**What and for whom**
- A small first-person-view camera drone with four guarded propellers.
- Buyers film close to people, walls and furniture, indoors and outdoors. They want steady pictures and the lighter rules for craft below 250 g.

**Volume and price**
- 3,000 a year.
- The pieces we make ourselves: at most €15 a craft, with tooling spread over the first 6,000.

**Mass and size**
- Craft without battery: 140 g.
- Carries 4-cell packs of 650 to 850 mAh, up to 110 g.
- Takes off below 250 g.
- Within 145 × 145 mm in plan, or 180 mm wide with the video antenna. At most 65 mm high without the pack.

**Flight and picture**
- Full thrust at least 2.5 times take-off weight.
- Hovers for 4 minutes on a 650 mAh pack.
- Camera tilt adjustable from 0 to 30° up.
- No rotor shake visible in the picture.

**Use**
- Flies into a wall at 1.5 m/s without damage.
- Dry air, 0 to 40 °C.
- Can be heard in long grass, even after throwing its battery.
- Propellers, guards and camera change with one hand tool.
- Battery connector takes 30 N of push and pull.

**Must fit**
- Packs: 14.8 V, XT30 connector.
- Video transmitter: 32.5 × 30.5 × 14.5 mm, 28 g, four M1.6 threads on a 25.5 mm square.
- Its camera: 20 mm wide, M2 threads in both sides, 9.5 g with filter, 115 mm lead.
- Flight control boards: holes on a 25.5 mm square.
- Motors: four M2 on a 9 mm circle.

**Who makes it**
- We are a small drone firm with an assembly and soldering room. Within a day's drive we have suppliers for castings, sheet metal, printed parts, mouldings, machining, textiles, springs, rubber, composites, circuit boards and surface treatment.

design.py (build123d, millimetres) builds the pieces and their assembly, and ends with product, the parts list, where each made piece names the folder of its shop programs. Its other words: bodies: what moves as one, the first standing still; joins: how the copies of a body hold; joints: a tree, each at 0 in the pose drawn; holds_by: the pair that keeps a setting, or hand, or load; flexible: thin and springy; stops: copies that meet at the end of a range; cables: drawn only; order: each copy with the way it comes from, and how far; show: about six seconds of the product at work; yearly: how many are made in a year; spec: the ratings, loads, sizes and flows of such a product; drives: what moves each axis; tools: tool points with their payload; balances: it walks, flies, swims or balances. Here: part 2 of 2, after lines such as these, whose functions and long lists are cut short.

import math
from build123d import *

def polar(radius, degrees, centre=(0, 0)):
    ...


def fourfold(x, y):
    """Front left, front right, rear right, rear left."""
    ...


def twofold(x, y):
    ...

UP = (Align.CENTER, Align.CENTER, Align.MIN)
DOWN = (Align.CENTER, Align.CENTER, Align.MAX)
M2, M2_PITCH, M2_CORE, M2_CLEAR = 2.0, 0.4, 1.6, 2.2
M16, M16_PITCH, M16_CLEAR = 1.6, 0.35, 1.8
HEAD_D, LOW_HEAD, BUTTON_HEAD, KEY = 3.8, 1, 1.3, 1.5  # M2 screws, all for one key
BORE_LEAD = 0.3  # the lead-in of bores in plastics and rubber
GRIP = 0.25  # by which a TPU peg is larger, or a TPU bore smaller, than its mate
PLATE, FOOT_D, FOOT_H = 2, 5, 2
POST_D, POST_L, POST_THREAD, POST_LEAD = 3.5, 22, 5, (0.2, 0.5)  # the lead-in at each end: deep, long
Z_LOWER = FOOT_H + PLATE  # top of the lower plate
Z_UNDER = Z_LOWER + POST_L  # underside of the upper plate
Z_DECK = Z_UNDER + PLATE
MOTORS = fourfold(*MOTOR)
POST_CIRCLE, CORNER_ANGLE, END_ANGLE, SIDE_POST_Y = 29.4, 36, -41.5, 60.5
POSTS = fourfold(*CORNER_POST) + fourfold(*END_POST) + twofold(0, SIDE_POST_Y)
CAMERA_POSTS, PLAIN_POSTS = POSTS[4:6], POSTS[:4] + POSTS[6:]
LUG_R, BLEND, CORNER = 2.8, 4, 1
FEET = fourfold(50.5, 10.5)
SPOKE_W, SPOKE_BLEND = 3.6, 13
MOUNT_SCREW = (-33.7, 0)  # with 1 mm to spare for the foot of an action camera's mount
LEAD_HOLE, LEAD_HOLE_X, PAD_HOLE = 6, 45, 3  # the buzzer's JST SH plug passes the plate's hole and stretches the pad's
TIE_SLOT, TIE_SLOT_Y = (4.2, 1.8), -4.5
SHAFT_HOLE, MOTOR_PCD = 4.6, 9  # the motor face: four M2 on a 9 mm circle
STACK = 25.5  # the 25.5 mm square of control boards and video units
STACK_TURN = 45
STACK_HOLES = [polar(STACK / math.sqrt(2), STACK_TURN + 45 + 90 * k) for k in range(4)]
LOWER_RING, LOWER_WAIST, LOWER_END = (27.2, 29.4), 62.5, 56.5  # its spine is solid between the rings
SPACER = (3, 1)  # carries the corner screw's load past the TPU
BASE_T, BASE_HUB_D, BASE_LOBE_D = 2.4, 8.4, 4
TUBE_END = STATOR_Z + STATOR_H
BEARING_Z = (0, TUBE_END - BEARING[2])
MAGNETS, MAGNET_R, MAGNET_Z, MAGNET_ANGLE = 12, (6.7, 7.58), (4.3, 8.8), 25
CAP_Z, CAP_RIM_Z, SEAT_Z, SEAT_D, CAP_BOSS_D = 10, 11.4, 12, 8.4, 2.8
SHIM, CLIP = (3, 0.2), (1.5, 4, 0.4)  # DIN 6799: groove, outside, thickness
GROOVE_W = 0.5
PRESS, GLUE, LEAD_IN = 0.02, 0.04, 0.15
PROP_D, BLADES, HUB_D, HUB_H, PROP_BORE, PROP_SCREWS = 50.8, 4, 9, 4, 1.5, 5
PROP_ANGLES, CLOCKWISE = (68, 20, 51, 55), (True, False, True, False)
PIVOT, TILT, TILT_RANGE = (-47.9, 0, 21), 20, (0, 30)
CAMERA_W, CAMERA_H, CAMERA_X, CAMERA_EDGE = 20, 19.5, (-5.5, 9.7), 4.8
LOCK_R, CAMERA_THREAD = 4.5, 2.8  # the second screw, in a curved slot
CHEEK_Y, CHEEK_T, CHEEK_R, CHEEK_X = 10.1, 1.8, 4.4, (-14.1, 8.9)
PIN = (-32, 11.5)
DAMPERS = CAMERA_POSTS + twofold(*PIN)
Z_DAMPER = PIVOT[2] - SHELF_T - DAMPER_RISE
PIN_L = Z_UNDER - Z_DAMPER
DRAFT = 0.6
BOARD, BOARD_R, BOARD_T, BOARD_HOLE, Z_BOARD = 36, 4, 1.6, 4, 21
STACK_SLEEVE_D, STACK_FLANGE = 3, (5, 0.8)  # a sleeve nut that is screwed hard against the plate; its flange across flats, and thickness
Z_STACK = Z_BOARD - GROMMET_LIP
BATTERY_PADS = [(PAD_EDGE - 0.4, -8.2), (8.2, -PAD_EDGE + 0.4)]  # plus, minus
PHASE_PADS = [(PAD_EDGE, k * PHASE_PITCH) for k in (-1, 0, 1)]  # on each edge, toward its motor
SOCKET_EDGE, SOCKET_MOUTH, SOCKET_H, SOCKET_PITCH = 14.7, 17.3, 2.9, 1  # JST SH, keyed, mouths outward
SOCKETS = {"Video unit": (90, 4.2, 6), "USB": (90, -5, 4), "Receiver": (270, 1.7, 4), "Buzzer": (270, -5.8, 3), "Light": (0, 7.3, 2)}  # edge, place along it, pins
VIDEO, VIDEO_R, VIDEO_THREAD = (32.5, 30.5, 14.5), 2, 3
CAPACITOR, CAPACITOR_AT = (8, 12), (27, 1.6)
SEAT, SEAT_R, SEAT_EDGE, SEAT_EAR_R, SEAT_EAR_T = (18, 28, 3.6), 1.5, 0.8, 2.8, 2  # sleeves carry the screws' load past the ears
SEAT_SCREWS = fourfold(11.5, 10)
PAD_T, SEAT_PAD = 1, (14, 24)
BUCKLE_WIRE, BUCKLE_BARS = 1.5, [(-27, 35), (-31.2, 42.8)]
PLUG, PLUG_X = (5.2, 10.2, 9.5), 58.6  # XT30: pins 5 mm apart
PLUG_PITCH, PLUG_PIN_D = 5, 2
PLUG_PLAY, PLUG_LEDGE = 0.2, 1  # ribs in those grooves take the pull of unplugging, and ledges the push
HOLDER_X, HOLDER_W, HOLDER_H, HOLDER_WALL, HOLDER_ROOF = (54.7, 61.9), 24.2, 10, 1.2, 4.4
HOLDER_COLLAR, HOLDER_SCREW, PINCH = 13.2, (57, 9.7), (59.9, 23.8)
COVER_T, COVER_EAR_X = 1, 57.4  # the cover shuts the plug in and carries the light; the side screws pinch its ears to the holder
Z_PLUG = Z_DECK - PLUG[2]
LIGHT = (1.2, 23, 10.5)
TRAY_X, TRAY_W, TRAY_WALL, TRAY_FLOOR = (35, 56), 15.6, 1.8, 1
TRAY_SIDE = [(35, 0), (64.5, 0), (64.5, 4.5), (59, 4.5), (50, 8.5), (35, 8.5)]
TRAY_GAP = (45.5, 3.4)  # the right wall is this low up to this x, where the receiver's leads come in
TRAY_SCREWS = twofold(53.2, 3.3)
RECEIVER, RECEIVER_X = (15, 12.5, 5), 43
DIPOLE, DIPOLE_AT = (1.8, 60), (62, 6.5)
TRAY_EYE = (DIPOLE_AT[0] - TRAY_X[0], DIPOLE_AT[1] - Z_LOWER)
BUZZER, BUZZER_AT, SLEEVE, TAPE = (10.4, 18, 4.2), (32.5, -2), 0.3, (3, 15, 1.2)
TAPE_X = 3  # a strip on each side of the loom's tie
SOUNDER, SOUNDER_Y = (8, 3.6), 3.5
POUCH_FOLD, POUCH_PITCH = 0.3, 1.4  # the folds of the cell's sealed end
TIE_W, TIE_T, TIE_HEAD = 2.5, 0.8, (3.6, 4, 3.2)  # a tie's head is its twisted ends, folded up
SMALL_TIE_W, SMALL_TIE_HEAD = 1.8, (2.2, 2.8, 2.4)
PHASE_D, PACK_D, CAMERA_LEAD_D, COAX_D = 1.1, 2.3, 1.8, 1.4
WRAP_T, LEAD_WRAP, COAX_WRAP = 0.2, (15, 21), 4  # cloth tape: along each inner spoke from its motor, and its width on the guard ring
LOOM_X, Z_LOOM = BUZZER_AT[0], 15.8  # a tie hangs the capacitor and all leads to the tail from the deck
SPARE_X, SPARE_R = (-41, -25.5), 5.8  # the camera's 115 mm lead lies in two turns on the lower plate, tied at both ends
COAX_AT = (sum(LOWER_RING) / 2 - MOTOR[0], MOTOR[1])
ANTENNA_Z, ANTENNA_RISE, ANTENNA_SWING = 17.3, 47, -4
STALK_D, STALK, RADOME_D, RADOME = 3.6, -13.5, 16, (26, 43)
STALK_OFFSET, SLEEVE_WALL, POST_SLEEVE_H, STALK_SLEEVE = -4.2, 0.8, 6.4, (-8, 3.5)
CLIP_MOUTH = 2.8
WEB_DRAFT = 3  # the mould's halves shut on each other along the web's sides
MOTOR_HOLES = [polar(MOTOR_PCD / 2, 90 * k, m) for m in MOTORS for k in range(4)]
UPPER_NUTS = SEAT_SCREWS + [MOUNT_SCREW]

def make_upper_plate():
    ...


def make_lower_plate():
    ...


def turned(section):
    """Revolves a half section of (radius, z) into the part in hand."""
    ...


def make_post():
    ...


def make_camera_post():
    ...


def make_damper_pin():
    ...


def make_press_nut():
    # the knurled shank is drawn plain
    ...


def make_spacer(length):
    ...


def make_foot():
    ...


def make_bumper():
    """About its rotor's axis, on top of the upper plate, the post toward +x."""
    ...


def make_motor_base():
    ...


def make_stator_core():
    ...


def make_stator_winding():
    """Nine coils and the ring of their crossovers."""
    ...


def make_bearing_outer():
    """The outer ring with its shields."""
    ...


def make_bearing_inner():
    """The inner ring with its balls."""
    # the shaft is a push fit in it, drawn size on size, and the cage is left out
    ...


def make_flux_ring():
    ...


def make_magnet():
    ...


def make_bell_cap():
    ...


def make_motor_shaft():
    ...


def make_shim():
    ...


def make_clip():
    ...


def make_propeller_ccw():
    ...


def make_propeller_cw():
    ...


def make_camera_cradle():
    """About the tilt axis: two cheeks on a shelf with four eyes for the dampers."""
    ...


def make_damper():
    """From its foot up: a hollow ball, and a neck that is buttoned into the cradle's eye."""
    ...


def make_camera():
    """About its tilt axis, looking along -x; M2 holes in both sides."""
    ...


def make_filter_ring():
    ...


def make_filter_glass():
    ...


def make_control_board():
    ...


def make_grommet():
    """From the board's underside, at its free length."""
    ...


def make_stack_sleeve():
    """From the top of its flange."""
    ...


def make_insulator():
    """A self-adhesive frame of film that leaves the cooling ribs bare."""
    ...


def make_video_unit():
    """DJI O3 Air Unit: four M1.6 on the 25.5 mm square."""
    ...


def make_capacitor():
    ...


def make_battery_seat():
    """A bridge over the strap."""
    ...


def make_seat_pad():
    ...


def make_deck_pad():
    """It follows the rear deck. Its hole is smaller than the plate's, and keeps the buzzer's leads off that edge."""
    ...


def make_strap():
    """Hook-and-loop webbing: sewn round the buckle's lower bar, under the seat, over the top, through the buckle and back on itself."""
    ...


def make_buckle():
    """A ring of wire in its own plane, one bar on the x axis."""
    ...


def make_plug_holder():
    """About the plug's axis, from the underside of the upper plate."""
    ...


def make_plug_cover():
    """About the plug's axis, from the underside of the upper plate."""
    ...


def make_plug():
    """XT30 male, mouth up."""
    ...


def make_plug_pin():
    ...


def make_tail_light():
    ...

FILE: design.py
def make_tail_tray():
    """It holds the receiver between its walls, and the T antenna, whose arms are threaded through closed eyes in their ends."""
    lean, half = TRAY_SIDE[-1][1] * math.tan(math.radians(DRAFT)), TRAY_W / 2
    x0, top = TRAY_X[0], TRAY_SIDE[-1][1]
    with BuildPart() as tray:
        with BuildSketch(Plane.YZ):
            Polygon((half - TRAY_WALL, 0), (half, 0), (half - lean, top), (half - TRAY_WALL + lean, top), align=None)
        extrude(amount=TRAY_SIDE[1][0] - x0)
        with BuildSketch(Plane.XZ) as side:
            Polygon(*[(x - x0 + (lean if x == x0 and z else 0), z) for x, z in TRAY_SIDE], align=None)
            fillet([v for v in side.vertices() if v.Y > 0], 1.2)
            with Locations(TRAY_EYE):
                Circle((DIPOLE[0] - GRIP) / 2, mode=Mode.SUBTRACT)
        extrude(amount=TRAY_W, both=True, mode=Mode.INTERSECT)
        mirror(about=Plane.XZ)
        with BuildSketch(Plane.XZ):
            Polygon((0, TRAY_GAP[1]), (TRAY_GAP[0] - x0 - 1.5, TRAY_GAP[1]), (TRAY_GAP[0] - x0, top), (0, top), align=None)
        extrude(amount=-half, mode=Mode.SUBTRACT)
        Box(TRAY_X[1] - x0, TRAY_W - TRAY_WALL, TRAY_FLOOR, align=(Align.MIN, Align.CENTER, Align.MIN))
        with Locations([(x - x0, y) for x, y in TRAY_SCREWS]):
            Cylinder(M2_CLEAR / 2, TRAY_FLOOR, align=UP, mode=Mode.SUBTRACT)
    return tray.part


def make_receiver():
    with BuildPart() as receiver:
        Box(*RECEIVER, align=UP)
        fillet(receiver.edges().filter_by(Axis.X), CORNER)
    return receiver.part


def make_dipole():
    """The receiver's T antenna, along y."""
    with BuildPart() as dipole:
        Cylinder(DIPOLE[0] / 2, DIPOLE[1], rotation=(90, 0, 0))
        with BuildSketch(Plane.XY.offset(-1.4)):
            Polygon((1.4, -4), (1.4, 4), (-1.4, 4), (-4.5, 1.5), (-4.5, -1.5), (-1.4, -4), align=None)
        extrude(amount=2.8)
    return dipole.part


def buzzer_section(grow, under=0):
    """Across the buzzer: its cell and board, and the arch over the sounder."""
    half, top = BUZZER[0] / 2, SLEEVE + BUZZER[2]
    with BuildSketch(mode=Mode.PRIVATE) as section:
        Polygon((-half, SLEEVE - under), (half, SLEEVE - under), (half, top + 0.5), (half - 1.4, top + SOUNDER[1]), (1.4 - half, top + SOUNDER[1]), (-half, top + 0.5), align=None)
        fillet(section.vertices().group_by(Axis.Y)[-1], 2.2)
        if grow:
            offset(amount=grow)
    return section.sketch


def make_buzzer_cell():
    with BuildPart() as cell:
        with Locations((0, 0, SLEEVE)):
            Box(*BUZZER, align=UP)
        fillet(cell.edges().filter_by(Axis.Y), 0.6)
        with BuildSketch(Plane.XZ.offset(-BUZZER[1] / 2)):
            with Locations((0, SLEEVE + BUZZER[2] / 2)):
                with GridLocations(0, POUCH_PITCH, 1, 2):
                    SlotOverall(BUZZER[0] - POUCH_PITCH, POUCH_FOLD)
        extrude(amount=POUCH_FOLD, mode=Mode.SUBTRACT)
    return cell.part


def make_buzzer_sounder():
    with BuildPart() as sounder:
        with Locations((0, SOUNDER_Y, SLEEVE + BUZZER[2])):
            Cylinder(SOUNDER[0] / 2, SOUNDER[1], align=UP)
        fillet(sounder.edges().group_by(Axis.Z)[-1], 2)
        with Locations((0, SOUNDER_Y, SLEEVE + BUZZER[2] + SOUNDER[1])):
            Cylinder(0.9, 1.5, align=DOWN, mode=Mode.SUBTRACT)
    return sounder.part


def make_buzzer_socket():
    with BuildPart() as socket:
        with Locations((1, -BUZZER[1] / 2, SLEEVE + BUZZER[2])):
            Box(7.5, 6, 3, align=UP)
        chamfer(socket.edges().group_by(Axis.Z)[-1], 0.4)
    return socket.part


def make_buzzer_sleeve():
    with BuildPart() as sleeve:
        with BuildSketch(Plane.XZ.offset(-BUZZER[1] / 2)):
            add(buzzer_section(SLEEVE))
            add(buzzer_section(0), mode=Mode.SUBTRACT)
        extrude(amount=BUZZER[1] - 3)
    return sleeve.part


def make_buzzer_tape():
    with BuildPart() as tape:
        Box(*TAPE, align=DOWN)
    return tape.part


def make_buzzer_tie():
    """Round the buzzer, its tape and the deck under them, its head behind the buzzer."""
    with BuildPart() as tie:
        with BuildSketch(Plane.XZ):
            add(buzzer_section(SLEEVE + TIE_T, TAPE[2] + PLATE))
            add(buzzer_section(SLEEVE, TAPE[2] + PLATE), mode=Mode.SUBTRACT)
        extrude(amount=TIE_W / 2, both=True)
        with Locations((BUZZER[0] / 2 + SLEEVE + TIE_HEAD[2] / 2, 0, 2.8)):
            Box(TIE_HEAD[2], TIE_HEAD[1], TIE_HEAD[0])
    return tie.part


def tie_loop(width, height, foot, head):
    """A band in the xz plane round a bundle that stands on z = 0, with corners of those radii at its foot and its head."""
    with BuildSketch(Plane.XZ, mode=Mode.PRIVATE) as band:
        for grow, mode in ((TIE_T, Mode.ADD), (0, Mode.SUBTRACT)):
            with BuildSketch(mode=Mode.PRIVATE) as outline:
                with Locations((0, height / 2)):
                    Rectangle(width + 2 * grow, height + 2 * grow)
                for end, radius in ((0, foot), (-1, head)):
                    if radius + grow:
                        fillet(outline.vertices().group_by(Axis.Y)[end], radius + grow)
            add(outline.sketch, mode=mode)
    return band.sketch


def make_loom_tie():
    """Over the deck, and round the capacitor and the leads under it; its head hangs below."""
    with BuildPart() as tie:
        extrude(tie_loop(CAPACITOR[0], Z_DECK - Z_LOOM, 2, 0.4), amount=TIE_W / 2, both=True)
        Box(*TIE_HEAD[1::-1], TIE_HEAD[2], align=DOWN)
    return tie.part


def make_lead_tie():
    """Round a web of the lower plate and both turns of the camera's lead."""
    with BuildPart() as tie:
        extrude(tie_loop(CAMERA_LEAD_D, PLATE + 2 * CAMERA_LEAD_D, 0, 0.8), amount=SMALL_TIE_W / 2, both=True)
        with Locations((CAMERA_LEAD_D / 2, 0, PLATE)):
            Box(*SMALL_TIE_HEAD, align=(Align.MIN, Align.CENTER, Align.MIN))
    return tie.part


def wrap(bar, leads, lead_d, length):
    """Tape round a bar of the plate that runs along x from z = 0, and round the leads that lie on it."""
    half = [(bar / 2, 0), (bar / 2, PLATE), (leads * lead_d / 2, PLATE + lead_d)]
    with BuildPart() as tape:
        with BuildSketch(Plane.YZ):
            room = Polygon(*half, *[(-y, z) for y, z in half[::-1]], align=None)
            offset(amount=WRAP_T)
            add(room, mode=Mode.SUBTRACT)
        extrude(amount=length / 2, both=True)
    return tape.part


def make_lead_tape():
    return wrap(SPOKE_W, 3, PHASE_D, LEAD_WRAP[1] - LEAD_WRAP[0])


def make_coax_tape():
    return wrap(LOWER_RING[1] - LOWER_RING[0] + 0.15, 1, COAX_D, COAX_WRAP)


def make_antenna():
    """Along z, from where it crosses the post."""
    r, head, (z0, z1) = STALK_D / 2, RADOME_D / 2, RADOME
    with BuildPart() as antenna:
        with BuildSketch(Plane.XZ) as half:
            Polygon((0, STALK), (r, STALK), (r, z0 - 2.5), (r + 0.9, z0 - 1.5), (r + 0.9, z0), (head, z0), (head, z0 + 1.2), (head - 0.2, z0 + 1.35), (head, z0 + 1.5),
                    (head - 0.2, z1), (0, z1), align=None)
            fillet(half.vertices().group_by(Axis.Y)[-1].sort_by(Axis.X)[-1], 1.6)
            fillet([v for v in half.vertices() if abs(v.Y - z0) < 0.01 and v.X > head - 0.01], 0.8)
        revolve(axis=Axis.Z)
    return antenna.part


STALK_PLACE = Pos(STALK_OFFSET, 0, 0) * Rot(ANTENNA_RISE - 90, 0, 0)


def web_taper():
    """From the post's sleeve to the clip's axis, widening by the web's draft."""
    flare = -2 * STALK_OFFSET * math.tan(math.radians(WEB_DRAFT))
    with BuildPart(mode=Mode.PRIVATE) as taper:
        for x, grow in ((0, 0), (STALK_OFFSET, flare)):
            with BuildSketch(Plane.YZ.offset(x)):
                Rectangle(POST_D + 2 * SLEEVE_WALL + grow, POST_SLEEVE_H + grow)
        loft()
    return taper.part


def make_antenna_holder():
    """A sleeve on the post, and on its side an open clip at the antenna's slope."""
    post_r, clip_r, length = POST_D / 2 + SLEEVE_WALL, STALK_D / 2 + SLEEVE_WALL, STALK_SLEEVE[1] - STALK_SLEEVE[0]
    with BuildPart() as holder:
        with BuildSketch(Plane(STALK_PLACE).offset(STALK_SLEEVE[0])):
            Rectangle(-STALK_OFFSET, 2 * clip_r, align=(Align.MIN, Align.CENTER))
        extrude(amount=length)
        Cylinder(post_r, 2 * POST_SLEEVE_H)
        add(web_taper(), mode=Mode.INTERSECT)  # the web between the two, and the sleeve's half that it joins
        Cylinder(post_r, POST_SLEEVE_H)
        with BuildSketch(Plane(STALK_PLACE).offset(STALK_SLEEVE[0])):
            Circle(clip_r)
        extrude(amount=length)
        with BuildSketch(Plane(STALK_PLACE).offset(STALK_SLEEVE[0])):
            Circle((STALK_D - GRIP) / 2)
            Polygon(*[(-STALK_D, s * STALK_D / 2) for s in (-1, 1)], *[(0, s * CLIP_MOUTH / 2) for s in (1, -1)], align=None)
        extrude(amount=length, mode=Mode.SUBTRACT)
        Cylinder((POST_D - GRIP) / 2, 2 * POST_SLEEVE_H, mode=Mode.SUBTRACT)
        with Locations((0, 0, POST_SLEEVE_H / 2)):
            Cone((POST_D - GRIP) / 2, (POST_D - GRIP) / 2 + 2 * BORE_LEAD, 2 * BORE_LEAD, mode=Mode.SUBTRACT)
    return holder.part


def make_antenna_tie():
    """It draws the holder's sleeve and clip tight; its plane halves the angle between them."""
    slant = math.radians(90 - ANTENNA_RISE) / 2
    r = STALK_D / 2 + SLEEVE_WALL
    across = r / math.cos(slant) + TIE_W / 2 * math.tan(slant)
    with BuildPart() as tie:
        with BuildSketch():
            with Locations((STALK_OFFSET / 2, 0)):
                RectangleRounded(2 * (r + TIE_T) - STALK_OFFSET, 2 * (across + TIE_T), r + TIE_T - 0.1)
                RectangleRounded(2 * r - STALK_OFFSET, 2 * across, r - 0.1, mode=Mode.SUBTRACT)
        extrude(amount=TIE_W / 2, both=True)
        with Locations((r + TIE_HEAD[2] / 2, 0, 0)):
            Box(TIE_HEAD[2], TIE_HEAD[1], TIE_HEAD[0])
    return tie.part


def make_screw(length, button=False):
    """An M2 hexagon socket screw with a button head or a low one."""
    r, head_r, head_h, rim = M2 / 2, HEAD_D / 2, BUTTON_HEAD if button else LOW_HEAD, 0.3 if button else 0.5
    with BuildPart() as screw:
        with BuildSketch(Plane.XZ):
            with BuildLine():
                Polyline((r, head_h), (0, head_h), (0, -length), (M2_CORE / 2, -length), (r, M2_PITCH / 2 - length), (r, 0), (head_r, 0), (head_r, rim))
                SagittaArc((head_r, rim), (r, head_h), -0.14)
            make_face()
        revolve(axis=Axis.Z)
        with BuildSketch(Plane.XY.offset(head_h)):
            RegularPolygon(KEY / 2, 6, major_radius=False)
        extrude(amount=-0.7 * head_h, mode=Mode.SUBTRACT)
    return screw.part


def make_video_screw():
    """ISO 4762 M1.6."""
    with BuildPart() as screw:
        turned([(0, -VIDEO_SCREW), (0.6, -VIDEO_SCREW), (M16 / 2, 0.2 - VIDEO_SCREW), (M16 / 2, 0), (1.5, 0), (1.5, M16 - LEAD_IN), (1.5 - LEAD_IN, M16), (0, M16)])
        with BuildSketch(Plane.XY.offset(M16)):
            RegularPolygon(KEY / 2, 6, major_radius=False)
        extrude(amount=-0.9, mode=Mode.SUBTRACT)
    return screw.part


# Screw lengths
MOTOR_SCREW, POST_SCREW, BUTTON_SCREW = 4, 6, 6
SHORT_SCREW, VIDEO_SCREW = 3, 4

FLIP = Rot(180, 0, 0)
MOTOR_PLACES = [Pos(x, y, Z_UNDER) * FLIP for x, y in MOTORS]
ROTOR_PLACES = [Pos(x, y, Z_UNDER) * Rot(0, 0, turn) * FLIP for (x, y), turn in zip(MOTORS, PROP_ANGLES)]
PROP_PLACES = [place * Pos(0, 0, SEAT_Z) * FLIP for place in ROTOR_PLACES]
CAMERA_PLACE = Pos(PIVOT) * Rot(0, TILT, 0)
SPOKE_PLACES = [Pos(x, y, 0) * Rot(0, 0, 45 - 90 * k) for k, (x, y) in enumerate(MOTORS)]  # x along the inner spoke
BOARD_PLACE = Pos(0, 0, Z_BOARD + BOARD_T) * FLIP * Rot(0, 0, STACK_TURN)
VIDEO_PLACE = Pos(0, 0, Z_LOWER) * Rot(0, 0, STACK_TURN)
BUZZER_PLACE = Pos(*BUZZER_AT, Z_DECK + TAPE[2])
HOLDER_PLACE = Pos(0, SIDE_POST_Y, ANTENNA_Z) * Rot(0, 0, ANTENNA_SWING)
LIGHT_X, Z_LIGHT = HOLDER_X[1] + COVER_T, Z_DECK - 0.8 - LIGHT[2] / 2

if __name__ == "__main__":
    post, bumper, foot, damper, pin = make_post(), make_bumper(), make_foot(), make_damper(), make_damper_pin()
    base, core, winding, outer, inner = make_motor_base(), make_stator_core(), make_stator_winding(), make_bearing_outer(), make_bearing_inner()
    cap, ring, magnet, shaft, shim, clip = make_bell_cap(), make_flux_ring(), make_magnet(), make_motor_shaft(), make_shim(), make_clip()
    prop_cw, prop_ccw, grommet, stack_sleeve, plug_pin = make_propeller_cw(), make_propeller_ccw(), make_grommet(), make_stack_sleeve(), make_plug_pin()
    motor_screw, post_screw, short_screw = (make_screw(length) for length in (MOTOR_SCREW, POST_SCREW, SHORT_SCREW))
    button_screw, video_screw, press_nut = make_screw(BUTTON_SCREW, button=True), make_video_screw(), make_press_nut()
    camera_post, spacer, seat_sleeve = make_camera_post(), make_spacer(SPACER[1]), make_spacer(SEAT_EAR_T)
    lead_tape, lead_tie, buzzer_tape = make_lead_tape(), make_lead_tie(), make_buzzer_tape()
    (low_y, low_z), (high_y, high_z) = BUCKLE_BARS
    assembly = Compound(children=[
        Pos(0, 0, Z_UNDER) * make_upper_plate(),  # Upper plate-1
        Pos(0, 0, FOOT_H) * make_lower_plate(),  # Lower plate-1
        *[Pos(x, y, z) * press_nut for places, z in ((UPPER_NUTS, Z_UNDER), (TRAY_SCREWS, FOOT_H)) for x, y in places],  # Press nut
        *[Pos(x, y, Z_LOWER) * post for x, y in PLAIN_POSTS],  # Post
        *[Pos(x, y, Z_LOWER) * camera_post for x, y in CAMERA_POSTS],  # Camera post
        *[Pos(x, y, 0) * foot for x, y in FEET],  # Foot
        *[Pos(*m, Z_DECK) * Rot(0, 0, math.degrees(math.atan2(p[1] - m[1], p[0] - m[0]))) * bumper for m, p in zip(MOTORS, POSTS)],  # Bumper
        *[Pos(x, y, Z_DECK) * spacer for x, y in POSTS[:4]],  # Spacer
        *[Pos(x, y, Z_DECK + SPACER[1]) * button_screw for x, y in POSTS[:4]],  # Bumper screw
        *[Pos(x, y, Z_DECK) * post_screw for x, y in POSTS[4:]],  # Upper post screw
        *[Pos(x, y, FOOT_H) * FLIP * button_screw for x, y in POSTS],  # Lower post screw
        *[place * base for place in MOTOR_PLACES],  # Motor base
        *[place * core for place in MOTOR_PLACES],  # Stator core
        *[place * winding for place in MOTOR_PLACES],  # Stator winding
        *[place * Pos(0, 0, z) * outer for place in MOTOR_PLACES for z in BEARING_Z],  # Bearing outer ring
        *[place * Pos(0, 0, z) * inner for place in ROTOR_PLACES for z in BEARING_Z],  # Bearing inner ring
        *[place * cap for place in ROTOR_PLACES],  # Bell cap
        *[place * ring for place in ROTOR_PLACES],  # Flux ring
        *[place * Rot(0, 0, 360 * k / MAGNETS) * magnet for place in ROTOR_PLACES for k in range(MAGNETS)],  # Magnet
        *[place * shaft for place in ROTOR_PLACES],  # Motor shaft
        *[place * shim for place in ROTOR_PLACES],  # Shim
        *[place * Pos(0, 0, -SHIM[1] - GROOVE_W + 0.05) * clip for place in ROTOR_PLACES],  # Shaft clip
        *[Pos(x, y, Z_DECK) * motor_screw for x, y in MOTOR_HOLES],  # Motor screw
        *[place * Pos(sum(LEAD_WRAP) / 2, 0, Z_DECK) * FLIP * lead_tape for place in SPOKE_PLACES],  # Lead tape
        *[place * prop_cw for place, cw in zip(PROP_PLACES, CLOCKWISE) if cw],  # Propeller CW
        *[place * prop_ccw for place, cw in zip(PROP_PLACES, CLOCKWISE) if not cw],  # Propeller CCW
        *[place * Pos(s * PROP_SCREWS / 2, 0, -HUB_H) * FLIP * button_screw for place in PROP_PLACES for s in (-1, 1)],  # Propeller screw
        Pos(PIVOT) * make_camera_cradle(),  # Camera cradle-1
        *[Pos(x, y, Z_DAMPER) * damper for x, y in DAMPERS],  # Damper
        *[Pos(x, y, Z_DAMPER) * pin for x, y in twofold(*PIN)],  # Damper pin
        *[Pos(x, y, Z_DECK) * post_screw for x, y in twofold(*PIN)],  # Pin screw
        Pos(*MOUNT_SCREW, Z_DECK) * short_screw,  # Mount screw-1
        CAMERA_PLACE * make_camera(),  # Camera-1
        CAMERA_PLACE * make_filter_ring(),  # Filter ring-1
        CAMERA_PLACE * make_filter_glass(),  # Filter glass-1
        *[CAMERA_PLACE * Pos(x, s * (CHEEK_Y + CHEEK_T), 0) * Rot(-90 * s, 0, 0) * motor_screw for s in (-1, 1) for x in (0, LOCK_R)],  # Camera screw
        BOARD_PLACE * make_control_board(),  # Control board-1
        *[Pos(x, y, Z_BOARD) * grommet for x, y in STACK_HOLES],  # Grommet
        *[Pos(x, y, Z_DECK) * post_screw for x, y in STACK_HOLES],  # Stack screw
        *[Pos(x, y, Z_STACK) * stack_sleeve for x, y in STACK_HOLES],  # Stack sleeve
        Pos(*CAPACITOR_AT, Z_UNDER - CAPACITOR[0] / 2) * Rot(0, 90, 0) * make_capacitor(),  # Capacitor-1
        Pos(LOOM_X, CAPACITOR_AT[1], Z_LOOM) * Rot(0, 0, 90) * make_loom_tie(),  # Loom tie-1
        VIDEO_PLACE * make_video_unit(),  # Video unit-1
        VIDEO_PLACE * Pos(0, 0, VIDEO[2]) * make_insulator(),  # Insulator-1
        *[Pos(x, 0, FOOT_H) * Rot(0, 0, 180 * k) * lead_tie for k, x in enumerate(SPARE_X)],  # Lead tie
        Pos(*COAX_AT, FOOT_H) * Rot(0, 0, 90) * make_coax_tape(),  # Coax tape-1
        *[Pos(x, y, FOOT_H) * FLIP * video_screw for x, y in STACK_HOLES],  # Video screw
        Pos(0, 0, Z_DECK) * make_battery_seat(),  # Battery seat-1
        *[Pos(x, y, Z_DECK) * seat_sleeve for x, y in SEAT_SCREWS],  # Seat sleeve
        *[Pos(x, y, Z_DECK + SEAT_EAR_T) * motor_screw for x, y in SEAT_SCREWS],  # Seat screw
        Pos(0, 0, Z_DECK + SEAT[2]) * make_seat_pad(),  # Seat pad-1
        Pos(0, 0, Z_DECK) * make_deck_pad(),  # Deck pad-1
        Pos(0, 0, 0) * make_strap(),  # Strap-1
        Pos(0, low_y, low_z) * Rot(math.degrees(math.atan2(high_z - low_z, high_y - low_y)), 0, 0) * make_buckle(),  # Buckle-1
        Pos(PLUG_X, 0, Z_UNDER) * make_plug_holder(),  # Plug holder-1
        *[Pos(x, y, Z_DECK) * post_screw for x, y in twofold(*HOLDER_SCREW)],  # Holder screw
        Pos(PLUG_X, 0, Z_UNDER) * make_plug_cover(),  # Plug cover-1
        *[Pos(PINCH[0], s * (HOLDER_W / 2 + COVER_T), PINCH[1]) * Rot(-90 * s, 0, 0) * button_screw for s in (-1, 1)],  # Pinch screw
        Pos(PLUG_X, 0, Z_PLUG) * make_plug(),  # Battery plug-1
        *[Pos(x, y, Z_PLUG) * plug_pin for x, y in twofold(PLUG_X, PLUG_PITCH / 2)],  # Plug pin
        Pos(LIGHT_X, 0, Z_LIGHT) * make_tail_light(),  # Tail light-1
        Pos(TRAY_X[0], 0, Z_LOWER) * make_tail_tray(),  # Tail tray-1
        *[Pos(x, y, Z_LOWER + TRAY_FLOOR) * short_screw for x, y in TRAY_SCREWS],  # Tray screw
        Pos(RECEIVER_X, 0, Z_LOWER + TRAY_FLOOR) * make_receiver(),  # Receiver-1
        Pos(DIPOLE_AT[0], 0, DIPOLE_AT[1]) * make_dipole(),  # Receiver antenna-1
        *[BUZZER_PLACE * Pos(s * TAPE_X, 0, 0) * buzzer_tape for s in (-1, 1)],  # Buzzer tape
        BUZZER_PLACE * make_buzzer_cell(),  # Buzzer cell-1
        BUZZER_PLACE * make_buzzer_sounder(),  # Buzzer sounder-1
        BUZZER_PLACE * make_buzzer_socket(),  # Buzzer socket-1
        BUZZER_PLACE * make_buzzer_sleeve(),  # Buzzer sleeve-1
        Pos(BUZZER_AT[0], TIE_SLOT_Y, Z_DECK + TAPE[2]) * make_buzzer_tie(),  # Buzzer tie-1
        HOLDER_PLACE * make_antenna_holder(),  # Antenna holder-1
        HOLDER_PLACE * STALK_PLACE * make_antenna(),  # Video antenna-1
        HOLDER_PLACE * Rot((ANTENNA_RISE - 90) / 2, 0, 0) * make_antenna_tie(),  # Antenna tie-1
    ])


def copies(name, *numbers):
    return [f"{name}-{n}" for n in numbers]


def every(name, count):
    return copies(name, *range(1, count + 1))


def at(place, x, y, z):
    return tuple((place * Pos(x, y, z)).position)


def lead(d, colour, points, last="frame"):
    """A wire through points on the frame; its end may be on another body."""
    spots = [Vector(p) for p in points]
    ways = [(spots[min(k + 1, len(spots) - 1)] - spots[max(k - 1, 0)]).normalized() for k in range(len(spots))]
    bodies = ["frame"] * (len(spots) - 1) + [last]
    return {"d": d, "finish": colour + " rubber", "through": [[b, [round(v, 2) for v in p], [round(v, 2) for v in w]] for b, p, w in zip(bodies, spots, ways)]}


def motor_lead(k, n):
    """Phase n of motor k: from its winding, through the tape under the inner spoke, and down to its pad under the board's edge."""
    spoke, edge, (u, v) = SPOKE_PLACES[k], BOARD_PLACE * Rot(0, 0, 90 + 90 * k), PHASE_PADS[n]
    side, taped = PHASE_D * (n - 1), Z_UNDER - PHASE_D / 2
    return lead(PHASE_D, "black", [at(spoke, 5.2, side, 23), at(spoke, 8.5, side, 23.6), *[at(spoke, along, side, taped) for along in (LEAD_WRAP[0], LEAD_WRAP[1] - 1, LEAD_WRAP[1])],
                                   at(edge, u + 6, v * 0.6, 0.4), at(edge, u + 3, v * 0.9, BOARD_T + PHASE_D / 2), at(edge, u, v, BOARD_T)])


def under_board(pad, drop=0):
    return at(BOARD_PLACE, *pad, BOARD_T + drop)


def from_socket(name, pin=None):
    """The first points of a wire that leaves that pin of a socket on the board (0 is its pin 1), or its middle."""
    turn, along, count = SOCKETS[name]
    v = along if pin is None else along - (pin - (count - 1) / 2) * SOCKET_PITCH
    return [at(BOARD_PLACE * Rot(0, 0, turn), SOCKET_MOUTH + out, v, -SOCKET_H / 2) for out in (0, 2.5)]


def through_loom(across, up):
    """Where a lead enters and leaves the loom's tie, from the middle of its floor."""
    return [(LOOM_X + s * TIE_W, CAPACITOR_AT[1] + across, Z_LOOM + up) for s in (-1, 1)]


def camera_lead():
    """Out of the video unit, twice round through both ties, and up to the camera in a free loop."""
    (front, rear), low = SPARE_X, Z_LOWER + CAMERA_LEAD_D / 2
    turns = [(*polar(SPARE_R, angle, (centre, 0)), z) for z in (low, low + CAMERA_LEAD_D)
             for centre, angles in ((front + SPARE_R, (90, 135, 180, 225, 270)), (rear - SPARE_R, (270, 315, 0, 45))) for angle in angles]
    return lead(CAMERA_LEAD_D, "black", [video(-10, VIDEO[1] / 2, 2), (-22, 6.2, 5.2), (-28, 6.6, low), *turns[:-1], (-26.9, 3.9, 8.4), (-29.8, 5, 12), (-33.6, 2.8, 15.2),
                                         at(CAMERA_PLACE, CAMERA_X[1], 0, -1)], "camera")


def thread(d, pitch, start, end, male=False):
    return {"male": male, "d": d, "pitch": pitch, "from": list(start), "to": list(end)}


def screw(length, button=False, lock="thread lock"):
    name = f"M2 x {length} hexagon socket screw, {'button' if button else 'low'} head" + (f", with {lock}" if lock else "")
    return {"bought": name, "material": "alloy steel 42CrMo4", "finish": "blackened steel", "threads": [thread(M2, M2_PITCH, (0, 0, 0), (0, 0, -length), True)]}


def made(folder, material, finish, threads=()):
    return {"folder": folder, "material": material, "finish": finish, **({"threads": list(threads)} if threads else {})}


def tapped(places, z0, z1):
    return [thread(M2, M2_PITCH, (x, y, z0), (x, y, z1)) for x, y in places]


def put(names, way=None, travel=25, **more):
    return {"put": names, **({"from": list(way), "travel": travel} if way else {}), **more}


ABOVE, BELOW, BEHIND = (0, 0, 1), (0, 0, -1), (1, 0, 0)
ROTORS = ["front left rotor", "front right rotor", "rear right rotor", "rear left rotor"]
PROPELLERS = ["Propeller CW-1", "Propeller CCW-1", "Propeller CW-2", "Propeller CCW-2"]
BUZZER_PARTS = ["Buzzer cell-1", "Buzzer sounder-1", "Buzzer socket-1", "Buzzer sleeve-1"]
LOOK = polar(1, 180 - TILT)
STALK_WAY = tuple(Plane(HOLDER_PLACE * STALK_PLACE).z_dir)
CARBON, BLACK, TEAL, ANODISED = "#232325 plastic", "#1c1c1e plastic", "#3fbdb8 plastic", "black anodised"
OUTRUNNER = "1304 brushless motor, 9 teeth, 12 magnets, 6000 rpm/V, 16.8 V 11 A, balanced"
AIRSCREW, CLOTH_TAPE = "propeller 2 x 2.2 inch, four blades, T-mount", "self-adhesive cloth harness tape"
BEEPER, XT30 = "lost-model buzzer 5 V with its own protected cell", "XT30 plug, male, 30 A"
WEBBING, UV_FILTER = "hook-and-loop battery strap 15 mm with buckle", "push-on UV filter"


def magnets(k):
    return copies("Magnet", *range(MAGNETS * (k - 1) + 1, MAGNETS * k + 1))


def rotor(k):
    return [f"{name}-{k}" for name in ("Bell cap", "Flux ring", "Motor shaft", "Shim", "Shaft clip")] + magnets(k) + copies("Bearing inner ring", 2 * k - 1, 2 * k)


def motor_steps(k):
    stator = [f"{name}-{k}" for name in ("Motor base", "Stator core", "Stator winding")] + copies("Bearing outer ring", 2 * k - 1, 2 * k)
    return [put(stator + rotor(k), BELOW), put(copies("Motor screw", *range(4 * k - 3, 4 * k + 1)), ABOVE)]


def motor_joins(k):
    return [[f"Stator core-{k}", f"Motor base-{k}", "glue"], [f"Motor shaft-{k}", f"Bell cap-{k}", "press"], [f"Flux ring-{k}", f"Bell cap-{k}", "press"],
            [f"Shaft clip-{k}", f"Motor shaft-{k}", "snap"], *[[m, f"Flux ring-{k}", "glue"] for m in magnets(k)],
            *[[f"Bearing outer ring-{n}", f"Motor base-{k}", "press"] for n in (2 * k - 1, 2 * k)]]


def spin(turns):
    return {name: (-360 if cw else 360) * turns for name, cw in zip(ROTORS, CLOCKWISE)}


def video(x, y, z):
    return at(VIDEO_PLACE, x, y, z)


WIRES = ("#c0281e", "black", "#e8e6e0", "#d9651e")  # from pin 1 of each socket: supply, ground, then TX and RX or the buzzer's return
product = {
    "name": "Sub250 Huma20 cinewhoop",
    "yearly": 3000,
    "pieces": {
        "Upper plate": made("upper_plate", "phenolic laminate", CARBON),
        "Lower plate": made("lower_plate", "phenolic laminate", CARBON),
        **{name: made(folder, "aluminium 6061-T6", ANODISED, tapped([(0, 0)], 0, POST_THREAD) + tapped([(0, 0)], POST_L, POST_L - POST_THREAD))
           for name, folder in (("Post", "post"), ("Camera post", "camera_post"))},
        "Foot": made("foot", "rubber", "black rubber"),
        "Bumper": made("bumper", "TPU", TEAL),
        "Camera cradle": made("camera_cradle", "PA6-GF30", BLACK),
        "Damper": made("damper", "silicone", "#4a4a48 rubber"),
        "Damper pin": made("damper_pin", "aluminium 6061-T6", "grey anodised", tapped([(0, 0)], PIN_L, PIN_L - POST_THREAD)),
        "Control board": made("control_board", "FR4", "#15171a plastic"),
        "Battery seat": made("battery_seat", "PA6", BLACK),
        "Seat pad": made("seat_pad", "rubber", "#2a2a2c rubber"),
        "Deck pad": made("deck_pad", "rubber", "#2a2a2c rubber"),
        "Plug holder": made("plug_holder", "PA6-GF30", BLACK, tapped(twofold(HOLDER_SCREW[0] - PLUG_X, HOLDER_SCREW[1]), 0, -HOLDER_ROOF) + [
            thread(M2, M2_PITCH, (PINCH[0] - PLUG_X, s * HOLDER_W / 2, PINCH[1] - Z_UNDER), (PINCH[0] - PLUG_X, s * (PLUG[1] + PLUG_PLAY) / 2, PINCH[1] - Z_UNDER)) for s in (-1, 1)]),
        "Plug cover": made("plug_cover", "PA6-GF30", BLACK),
        "Insulator": made("insulator", "PET", BLACK),
        "Tail tray": made("tail_tray", "TPU", TEAL),
        "Antenna holder": made("antenna_holder", "TPU", BLACK),
        "Motor base": {"bought": OUTRUNNER, "material": "aluminium 6061-T6", "finish": ANODISED, "threads": tapped([polar(MOTOR_PCD / 2, 90 * k) for k in range(4)], 0, BASE_T)},
        "Bell cap": {"bought": OUTRUNNER, "material": "aluminium 6061-T6", "finish": ANODISED, "threads": tapped([polar(PROP_SCREWS / 2, 180 * k) for k in range(2)], SEAT_Z, CAP_Z)},
        "Flux ring": {"bought": OUTRUNNER, "material": "mild steel S235", "finish": "#1e1e20 paint"},
        "Motor shaft": {"bought": OUTRUNNER, "material": "stainless steel 420", "finish": "stainless steel 420"},
        "Stator core": {"bought": OUTRUNNER, "material": "electrical steel M270-35A", "finish": "#3d5a45 paint", "grams": 1.7},
        "Stator winding": {"bought": OUTRUNNER, "material": "copper", "finish": "copper", "grams": 1.0},
        "Magnet": {"bought": OUTRUNNER, "material": "steel C45", "finish": "nickel", "grams": 0.09},
        **{name: {"bought": OUTRUNNER, "material": "bearing steel 100Cr6", "finish": "steel"} for name in ("Bearing outer ring", "Bearing inner ring")},
        "Shim": {"bought": OUTRUNNER, "material": "brass C260", "finish": "brass"},
        "Shaft clip": {"bought": OUTRUNNER, "material": "spring steel", "finish": "blackened steel"},
        "Propeller CW": {"bought": AIRSCREW + ", clockwise", "material": "PC", "finish": "clear"},
        "Propeller CCW": {"bought": AIRSCREW + ", anticlockwise", "material": "PC", "finish": "clear"},
        "Camera": {"bought": "DJI O3 camera, 1/1.7 inch, 155 degrees", "material": "PC", "finish": "#2c2c2f plastic", "grams": 8.3,
                   "threads": [thread(M2, M2_PITCH, (x, s * CAMERA_W / 2, 0), (x, s * (CAMERA_W / 2 - CAMERA_THREAD), 0)) for s in (-1, 1) for x in (0, LOCK_R)]},
        "Filter ring": {"bought": UV_FILTER, "material": "aluminium 6061-T6", "finish": ANODISED, "grams": 0.5},
        "Filter glass": {"bought": UV_FILTER, "material": "glass", "finish": "#6d6470 plastic", "grams": 0.7},
        "Video unit": {"bought": "DJI O3 Air Unit video transmitter, 7.4 to 26.4 V", "material": "aluminium 6061-T6", "finish": "#2b2c2f paint", "grams": 28,
                       "threads": [thread(M16, M16_PITCH, (x, y, 0), (x, y, VIDEO_THREAD)) for x, y in fourfold(STACK / 2, STACK / 2)]},
        "Video antenna": {"bought": "DJI O3 antenna, 2.4 and 5.8 GHz", "material": "PC", "finish": BLACK, "grams": 3},
        "Receiver": {"bought": "2.4 GHz radio receiver 5 V, sleeved", "material": "PVC", "finish": BLACK, "grams": 1.2},
        "Receiver antenna": {"bought": "2.4 GHz T antenna of sleeved wire", "material": "PVC", "finish": BLACK, "grams": 0.7, "flexible": True},
        "Capacitor": {"bought": "low-ESR electrolytic capacitor 330 uF 25 V, 8 x 12", "material": "aluminium 5052-H32", "finish": BLACK, "grams": 1.1},
        "Battery plug": {"bought": XT30, "material": "PA6", "finish": BLACK, "grams": 0.4},
        "Plug pin": {"bought": XT30, "material": "brass C360", "finish": "gold", "grams": 0.25},
        "Tail light": {"bought": "COB LED tail light 5 V 0.5 W, self-adhesive", "material": "silicone", "finish": "#dcdad2 plastic", "grams": 0.6},
        "Buzzer cell": {"bought": BEEPER, "material": "PET", "finish": "#a8842c plastic", "grams": 1.6},
        "Buzzer sounder": {"bought": BEEPER, "material": "PBT-GF30", "finish": "#33353a plastic", "grams": 0.7},
        "Buzzer socket": {"bought": BEEPER, "material": "PA6", "finish": "#e2dccb plastic", "grams": 0.2},
        "Buzzer sleeve": {"bought": BEEPER, "material": "PET", "finish": "clear", "grams": 0.2},
        "Strap": {"bought": WEBBING, "material": "fabric", "finish": "#19191b fabric", "grams": 2.4},
        "Buckle": {"bought": WEBBING, "material": "mild steel S235", "finish": "nickel", "grams": 0.7},
        **{name: {"bought": "twist tie 2.5 mm, plastic-coated wire", "material": "PVC", "finish": BLACK, "flexible": True} for name in ("Buzzer tie", "Loom tie")},
        "Antenna tie": {"bought": "twist tie 2.5 mm, plastic-coated wire, short", "material": "PVC", "finish": BLACK, "flexible": True},
        "Lead tie": {"bought": "twist tie 1.8 mm, plastic-coated wire", "material": "PVC", "finish": BLACK, "flexible": True},

        **{name: {"bought": CLOTH_TAPE, "material": "fabric", "finish": "#19191b fabric"} for name in ("Lead tape", "Coax tape")},
        "Grommet": {"bought": "board grommet 3 x 4", "material": "silicone", "finish": "black rubber"},
        "Stack sleeve": {"bought": "M2 flanged sleeve nut 3 x 6", "material": "aluminium 7075-T6", "finish": ANODISED, "threads": tapped([(0, 0)], Z_UNDER - Z_STACK, -STACK_FLANGE[1])},
        "Press nut": {"bought": "M2 knurled press nut for 2 mm carbon plate", "material": "stainless steel 303", "finish": "steel", "threads": tapped([(0, 0)], PLATE, 0)},
        "Spacer": {"bought": "spacer sleeve 2.2 x 3 x 1", "material": "brass C360", "finish": "nickel"},
        "Seat sleeve": {"bought": "spacer sleeve 2.2 x 3 x 2", "material": "brass C360", "finish": "nickel"},
        "Buzzer tape": {"bought": "double-sided foam tape 1.2 mm", "material": "foam", "finish": "black rubber"},
        **{name: screw(MOTOR_SCREW) for name in ("Motor screw", "Seat screw")},
        **{name: screw(POST_SCREW) for name in ("Upper post screw", "Pin screw", "Stack screw")},
        **{name: screw(SHORT_SCREW) for name in ("Tray screw", "Mount screw")},
        **{name: screw(BUTTON_SCREW, button=True) for name in ("Lower post screw", "Bumper screw")},
        # These two touch polycarbonate, and the pilot undoes them often
        "Propeller screw": screw(BUTTON_SCREW, button=True, lock="nylon patch"), "Camera screw": screw(MOTOR_SCREW, lock="nylon patch"),
        # These two seat under their heads, in threads of nylon that thread lock doesn't cure in
        "Holder screw": screw(POST_SCREW, lock=None), "Pinch screw": screw(BUTTON_SCREW, button=True, lock=None),
        "Video screw": {"bought": f"ISO4762 M1.6x{VIDEO_SCREW}", "finish": "blackened steel"},  # with thread lock
    },
    "bodies": {
        "frame": ["Upper plate-1"],
        **{name: [*rotor(k), PROPELLERS[k - 1], *copies("Propeller screw", 2 * k - 1, 2 * k)] for k, name in enumerate(ROTORS, 1)},
        "camera": ["Camera-1", "Filter ring-1", "Filter glass-1", *every("Camera screw", 4)],
    },
    "joins": [
        *[join for k in range(1, 5) for join in motor_joins(k)],
        *[[name, plate, "press"] for name, plate in zip(every("Press nut", 7), 5 * ["Upper plate-1"] + 2 * ["Lower plate-1"])],
        *[[name, "Upper plate-1", "press"] for name in every("Bumper", 4)],
        *[[name, "Lower plate-1", "glue"] for name in every("Foot", 4)],
        *[[name, "Camera cradle-1", "snap"] for name in every("Damper", 4)],
        *[[a, b, "press"] for a, b in zip(every("Damper", 4), every("Camera post", 2) + every("Damper pin", 2))],
        *[[name, "Control board-1", "snap"] for name in every("Grommet", 4)],
        ["Filter ring-1", "Camera-1", "press"], ["Tail light-1", "Plug cover-1", "glue"], ["Insulator-1", "Video unit-1", "glue"],
        ["Seat pad-1", "Battery seat-1", "glue"], ["Deck pad-1", "Upper plate-1", "glue"],
        ["Receiver-1", "Tail tray-1", "clamp"], ["Receiver antenna-1", "Tail tray-1", "press"],
        ["Buzzer socket-1", "Buzzer cell-1", "glue"], ["Buzzer sleeve-1", "Buzzer cell-1", "glue"],  # as bought: the socket is soldered on and the sleeve shrunk on
        *[[name, other, "glue"] for name in every("Buzzer tape", 2) for other in ("Upper plate-1", "Buzzer sleeve-1")],
        *[[name, "Upper plate-1", "glue"] for name in every("Lead tape", 4)], ["Coax tape-1", "Lower plate-1", "glue"],
        ["Loom tie-1", "Upper plate-1", "tie"], ["Loom tie-1", "Capacitor-1", "tie"], *[[name, "Lower plate-1", "tie"] for name in every("Lead tie", 2)],
        ["Buzzer tie-1", "Buzzer sleeve-1", "tie"], ["Buzzer tie-1", "Upper plate-1", "tie"],
        ["Antenna holder-1", "Post-8", "press"], ["Video antenna-1", "Antenna holder-1", "clamp"], ["Antenna tie-1", "Antenna holder-1", "tie"],
    ],
    "joints": [
        *[{"name": name, "type": "hinge", "on": "frame", "moves": name, "at": [x, y, Z_UNDER - TUBE_END / 2], "axis": [0, 0, 1]} for name, (x, y) in zip(ROTORS, MOTORS)],
        {"name": "camera tilt", "type": "hinge", "on": "frame", "moves": "camera", "at": list(PIVOT), "axis": [0, 1, 0], "range": [t - TILT for t in TILT_RANGE],
         "holds_by": ["Camera screw-1", "Camera cradle-1"]},
    ],
    "stops": [{"joint": "camera tilt", "at": t - TILT, "between": ["Camera screw-2", "Camera cradle-1"]} for t in TILT_RANGE],
    # 1.59 mN m an ampere: 6 A for good, and 11 A at most, at which a rotor lifts about 2.1 N; hovering takes 0.61 N
    "drives": [{"joint": name, "by": [f"Stator core-{k}", f"Flux ring-{k}"], "rated": 0.0095, "peak": 0.0175, "speed": 330000} for k, name in enumerate(ROTORS, 1)],
    "tools": [{"on": "Seat pad-1", "at": [0, 0, Z_DECK + SEAT[2] + PAD_T], "payload_kg": 0.11}],  # the pack
    "balances": True,
    # Rails: pack 14.8 V (16.8 V full), about 6 A in a hover and 44 A for three seconds at full throttle, then at most about 22 A by the controller's cap on speed, from the XT30 plug (30 A for good) by two 18 AWG leads,
    #   with the capacitor across them; 5 V 1 A from the board's step-down converter, or from USB, each behind a diode; 3.3 V 0.5 A from its linear regulator.
    # Motors: 11 A at most each, from their own three half bridges on the board, by three 24 AWG leads; back-EMF on the same leads stands for an encoder.
    # Video unit: pack voltage 1.2 A and a serial link by the six-wire lead; it feeds camera and antenna by coaxial leads.
    # Receiver: 5 V 0.1 A and a serial link by four wires. Buzzer: 5 V and a switched return by three. Tail light: 5 V 0.1 A by two.
    # Stopping: there is no switch or fuse; the disarm command or loss of the link stops the motors, the plug isolates them, and the buzzer warns of a low pack.
    # Only the pack's, the capacitor's and the motors' leads are soldered, as no plug that fits here bears their current; the others end in keyed JST SH plugs.
    "cables": [
        *[motor_lead(k, n) for k in range(4) for n in range(3)],
        *[lead(PACK_D, colour, [under_board(pad, PACK_D / 2), (21, s * 5.2, 19.7), (25, 0.8 + s * 3.4, 17.8), *through_loom(s * 1.2, PACK_D / 2), (41, 1 + s * 1.5, 15.6), (47, s * 2.2, 13),
                                (53, s * PLUG_PITCH / 2, 11.4), (PLUG_X - 1.3, s * PLUG_PITCH / 2, 12.6), (PLUG_X, s * PLUG_PITCH / 2, Z_PLUG - 3)])
          for s, colour, pad in zip((-1, 1), WIRES, BATTERY_PADS)],
        *[lead(0.7, colour, [(CAPACITOR_AT[0], CAPACITOR_AT[1] + s * 1.75, 21), (24.5, 0.8 + s * 2.2, 20.4), (20.5, s * 3.2, 20.4), under_board(pad)])
          for s, colour, pad in zip((-1, 1), WIRES, BATTERY_PADS)],
        lead(1.8, "#8a8a8a", [*from_socket("Video unit"), (-21, -12.4, 22.4), (-23.6, -10.2, 19.4), (-22.4, -7, 16.4), video(-VIDEO[0] / 2, 11, 11.5)]),
        camera_lead(),
        lead(COAX_D, "black", [video(9, VIDEO[1] / 2, 3), (-6, 21, 5.8), *[(COAX_AT[0] - lean, COAX_AT[1] + along, Z_LOWER + COAX_D / 2) for lean, along in ((0.6, -6), (0, -2), (0, 2), (0.6, 10))],
                               at(HOLDER_PLACE * STALK_PLACE, 0, 0, STALK - 2), at(HOLDER_PLACE * STALK_PLACE, 0, 0, STALK)]),
        *[lead(0.6, colour, [*from_socket("Receiver", k), (19.9 - 0.3 * k, 10.9 + 0.7 * k, 23.2), (25, 7.1 + 0.5 * k, 18.6 + 0.4 * k), *through_loom(2.8 + 0.7 * (k // 2), 1.2 + 0.7 * (k % 2)),
                             (41, 4.7 + 0.5 * k, 16.6 + 0.4 * k), (44.4 + 0.7 * k, 5.6, 14.5), (42.4 + 1.2 * k, 4.4, Z_LOWER + TRAY_FLOOR + RECEIVER[2])]) for k, colour in enumerate(WIRES)],
        lead(1.1, "black", [(RECEIVER_X + RECEIVER[0] / 2, 0, 8), (54, 0, 7.4), (DIPOLE_AT[0] - 4.5, 0, DIPOLE_AT[1])]),
        *[lead(0.7, colour, [*from_socket("Buzzer", k), (14, 17.4 + 0.8 * k, 24.8), (20, 13.8 + 0.8 * k, 24.4), (25.5, 8.8 + 0.5 * k, 20.6 + 0.5 * k), *through_loom(*spot), (40.5, 4.2 + 0.5 * k, 18.2 + 0.5 * k),
                             (44, 0.8 + 0.6 * k, 22), (LEAD_HOLE_X, 0.75 * (k - 1), 26), (LEAD_HOLE_X, 0.75 * (k - 1), 29.5), (41.4 + 0.8 * k, -9, 35), (37.6 + 1.2 * k, -15.3 - 0.6 * k, 35.5),
                             at(BUZZER_PLACE, -0.5 + 1.5 * k, -BUZZER[1] / 2 - 3, 6)]) for k, (colour, spot) in enumerate(zip(WIRES, ((2.8, 2.6), (3.5, 2.6), (3.6, 3.3))))],
        *[lead(0.6, colour, [*from_socket("Light", k), (14, -18.7 + 0.7 * k, 24.6), (20, -12.7 + 0.7 * k, 23), (25.5, -6.3 + 0.7 * k, 19.6), *through_loom(-3.5 + 0.7 * k, 1.9), (42, -3.5 + 0.7 * k, 17),
                             (50, -5.7 + 0.7 * k, 15.5), (55, -6.7 + 0.7 * k, 15), (61.5, -6.7 + 0.7 * k, 15), (LIGHT_X + LIGHT[0] / 2, -6.7 + 0.7 * k, Z_LIGHT - LIGHT[2] / 2)]) for k, colour in enumerate(WIRES[:2])],
    ],
    "order": [
        put(["Upper plate-1"]), put(every("Press nut", 5), BELOW),
        *[step for k in range(1, 5) for step in motor_steps(k)],
        {"group": "board", "steps": [put(["Control board-1"]), put(every("Grommet", 4), BELOW), put(every("Stack sleeve", 4), BELOW)]},
        put(["@board"], BELOW), put(every("Stack screw", 4), ABOVE),
        put(["Mount screw-1"], ABOVE), put(["Battery seat-1"], ABOVE), put(every("Seat sleeve", 4), ABOVE), put(every("Seat screw", 4), ABOVE), put(["Seat pad-1", "Deck pad-1"], ABOVE),
        {"group": "tail", "steps": [put(["Plug holder-1"]), put(["Battery plug-1", *every("Plug pin", 2)], BEHIND), put(["Plug cover-1"], BEHIND),
                                    put(["Pinch screw-1"], (0, -1, 0)), put(["Pinch screw-2"], (0, 1, 0)), put(["Tail light-1"], BEHIND)]},
        put(["@tail"], BELOW), put(every("Holder screw", 2), ABOVE), put(["Capacitor-1"], BELOW),
        # With the frame on its back all pads lie open: motors, pack leads and capacitor are soldered here, and the leads of light, buzzer and receiver plugged in
        put(every("Lead tape", 4), in_place="wound"), put(["Loom tie-1"], in_place="tied"),
        put(every("Buzzer tape", 2), ABOVE), put(BUZZER_PARTS, ABOVE), put(["Buzzer tie-1"], in_place="tied"),
        put(every("Bumper", 4), ABOVE), put(every("Spacer", 4), ABOVE), put(every("Post", 8), BELOW), put(every("Bumper screw", 4) + copies("Upper post screw", 3, 4, 5, 6), ABOVE),
        {"group": "camera", "steps": [put(["Camera cradle-1"]), put(["Camera-1"], ABOVE), put(copies("Camera screw", 1, 2), (0, -1, 0)), put(copies("Camera screw", 3, 4), (0, 1, 0)),
                                      put(every("Damper", 4), BELOW), put(every("Camera post", 2) + every("Damper pin", 2), BELOW)]},
        put(["@camera"], BELOW, 40), put(copies("Upper post screw", 1, 2) + every("Pin screw", 2), ABOVE),
        put(["Antenna holder-1"], BELOW),
        {"group": "floor", "steps": [put(["Lower plate-1"]), put(copies("Press nut", 6, 7), BELOW), put(["Video unit-1", "Tail tray-1"], ABOVE), put(every("Video screw", 4), BELOW), put(every("Tray screw", 2), ABOVE),
                                     put(["Insulator-1", "Receiver-1"], ABOVE), put(["Receiver antenna-1"], in_place="threaded"), put(every("Foot", 4), BELOW)]},
        # The camera's spare lead lets the floor come up; then it is coiled and tied
        put(["@floor"], BELOW, 30), put(every("Lower post screw", 10), BELOW), put(every("Lead tie", 2), in_place="tied"),
        put(["Video antenna-1"], STALK_WAY, 40), put(["Antenna tie-1"], in_place="tied"), put(["Coax tape-1"], in_place="wound"),
        put(["Strap-1", "Buckle-1"], in_place="threaded"),
        put(["Filter ring-1", "Filter glass-1"], (LOOK[0], 0, LOOK[1])),
        put(PROPELLERS, BELOW), put(every("Propeller screw", 8), BELOW),
    ],
    "show": [
        {"move": {"camera tilt": TILT_RANGE[0] - TILT}, "seconds": 0.8}, {"move": {"camera tilt": TILT_RANGE[1] - TILT}, "seconds": 0.8},
        {"move": {"camera tilt": 0, **spin(1)}, "seconds": 1.2}, {"move": spin(9), "seconds": 3.2, "steady": True},
    ],
    "spec": {"grams": 140, "volts": 14.8, "mates": [["Control board-1", "holes 25.5"], ["Motor base-1", "PCD 9"]],
             "loads": [{"on": "Battery plug-1", "newtons": 30, "way": list(way)} for way in (ABOVE, BELOW)]},
}
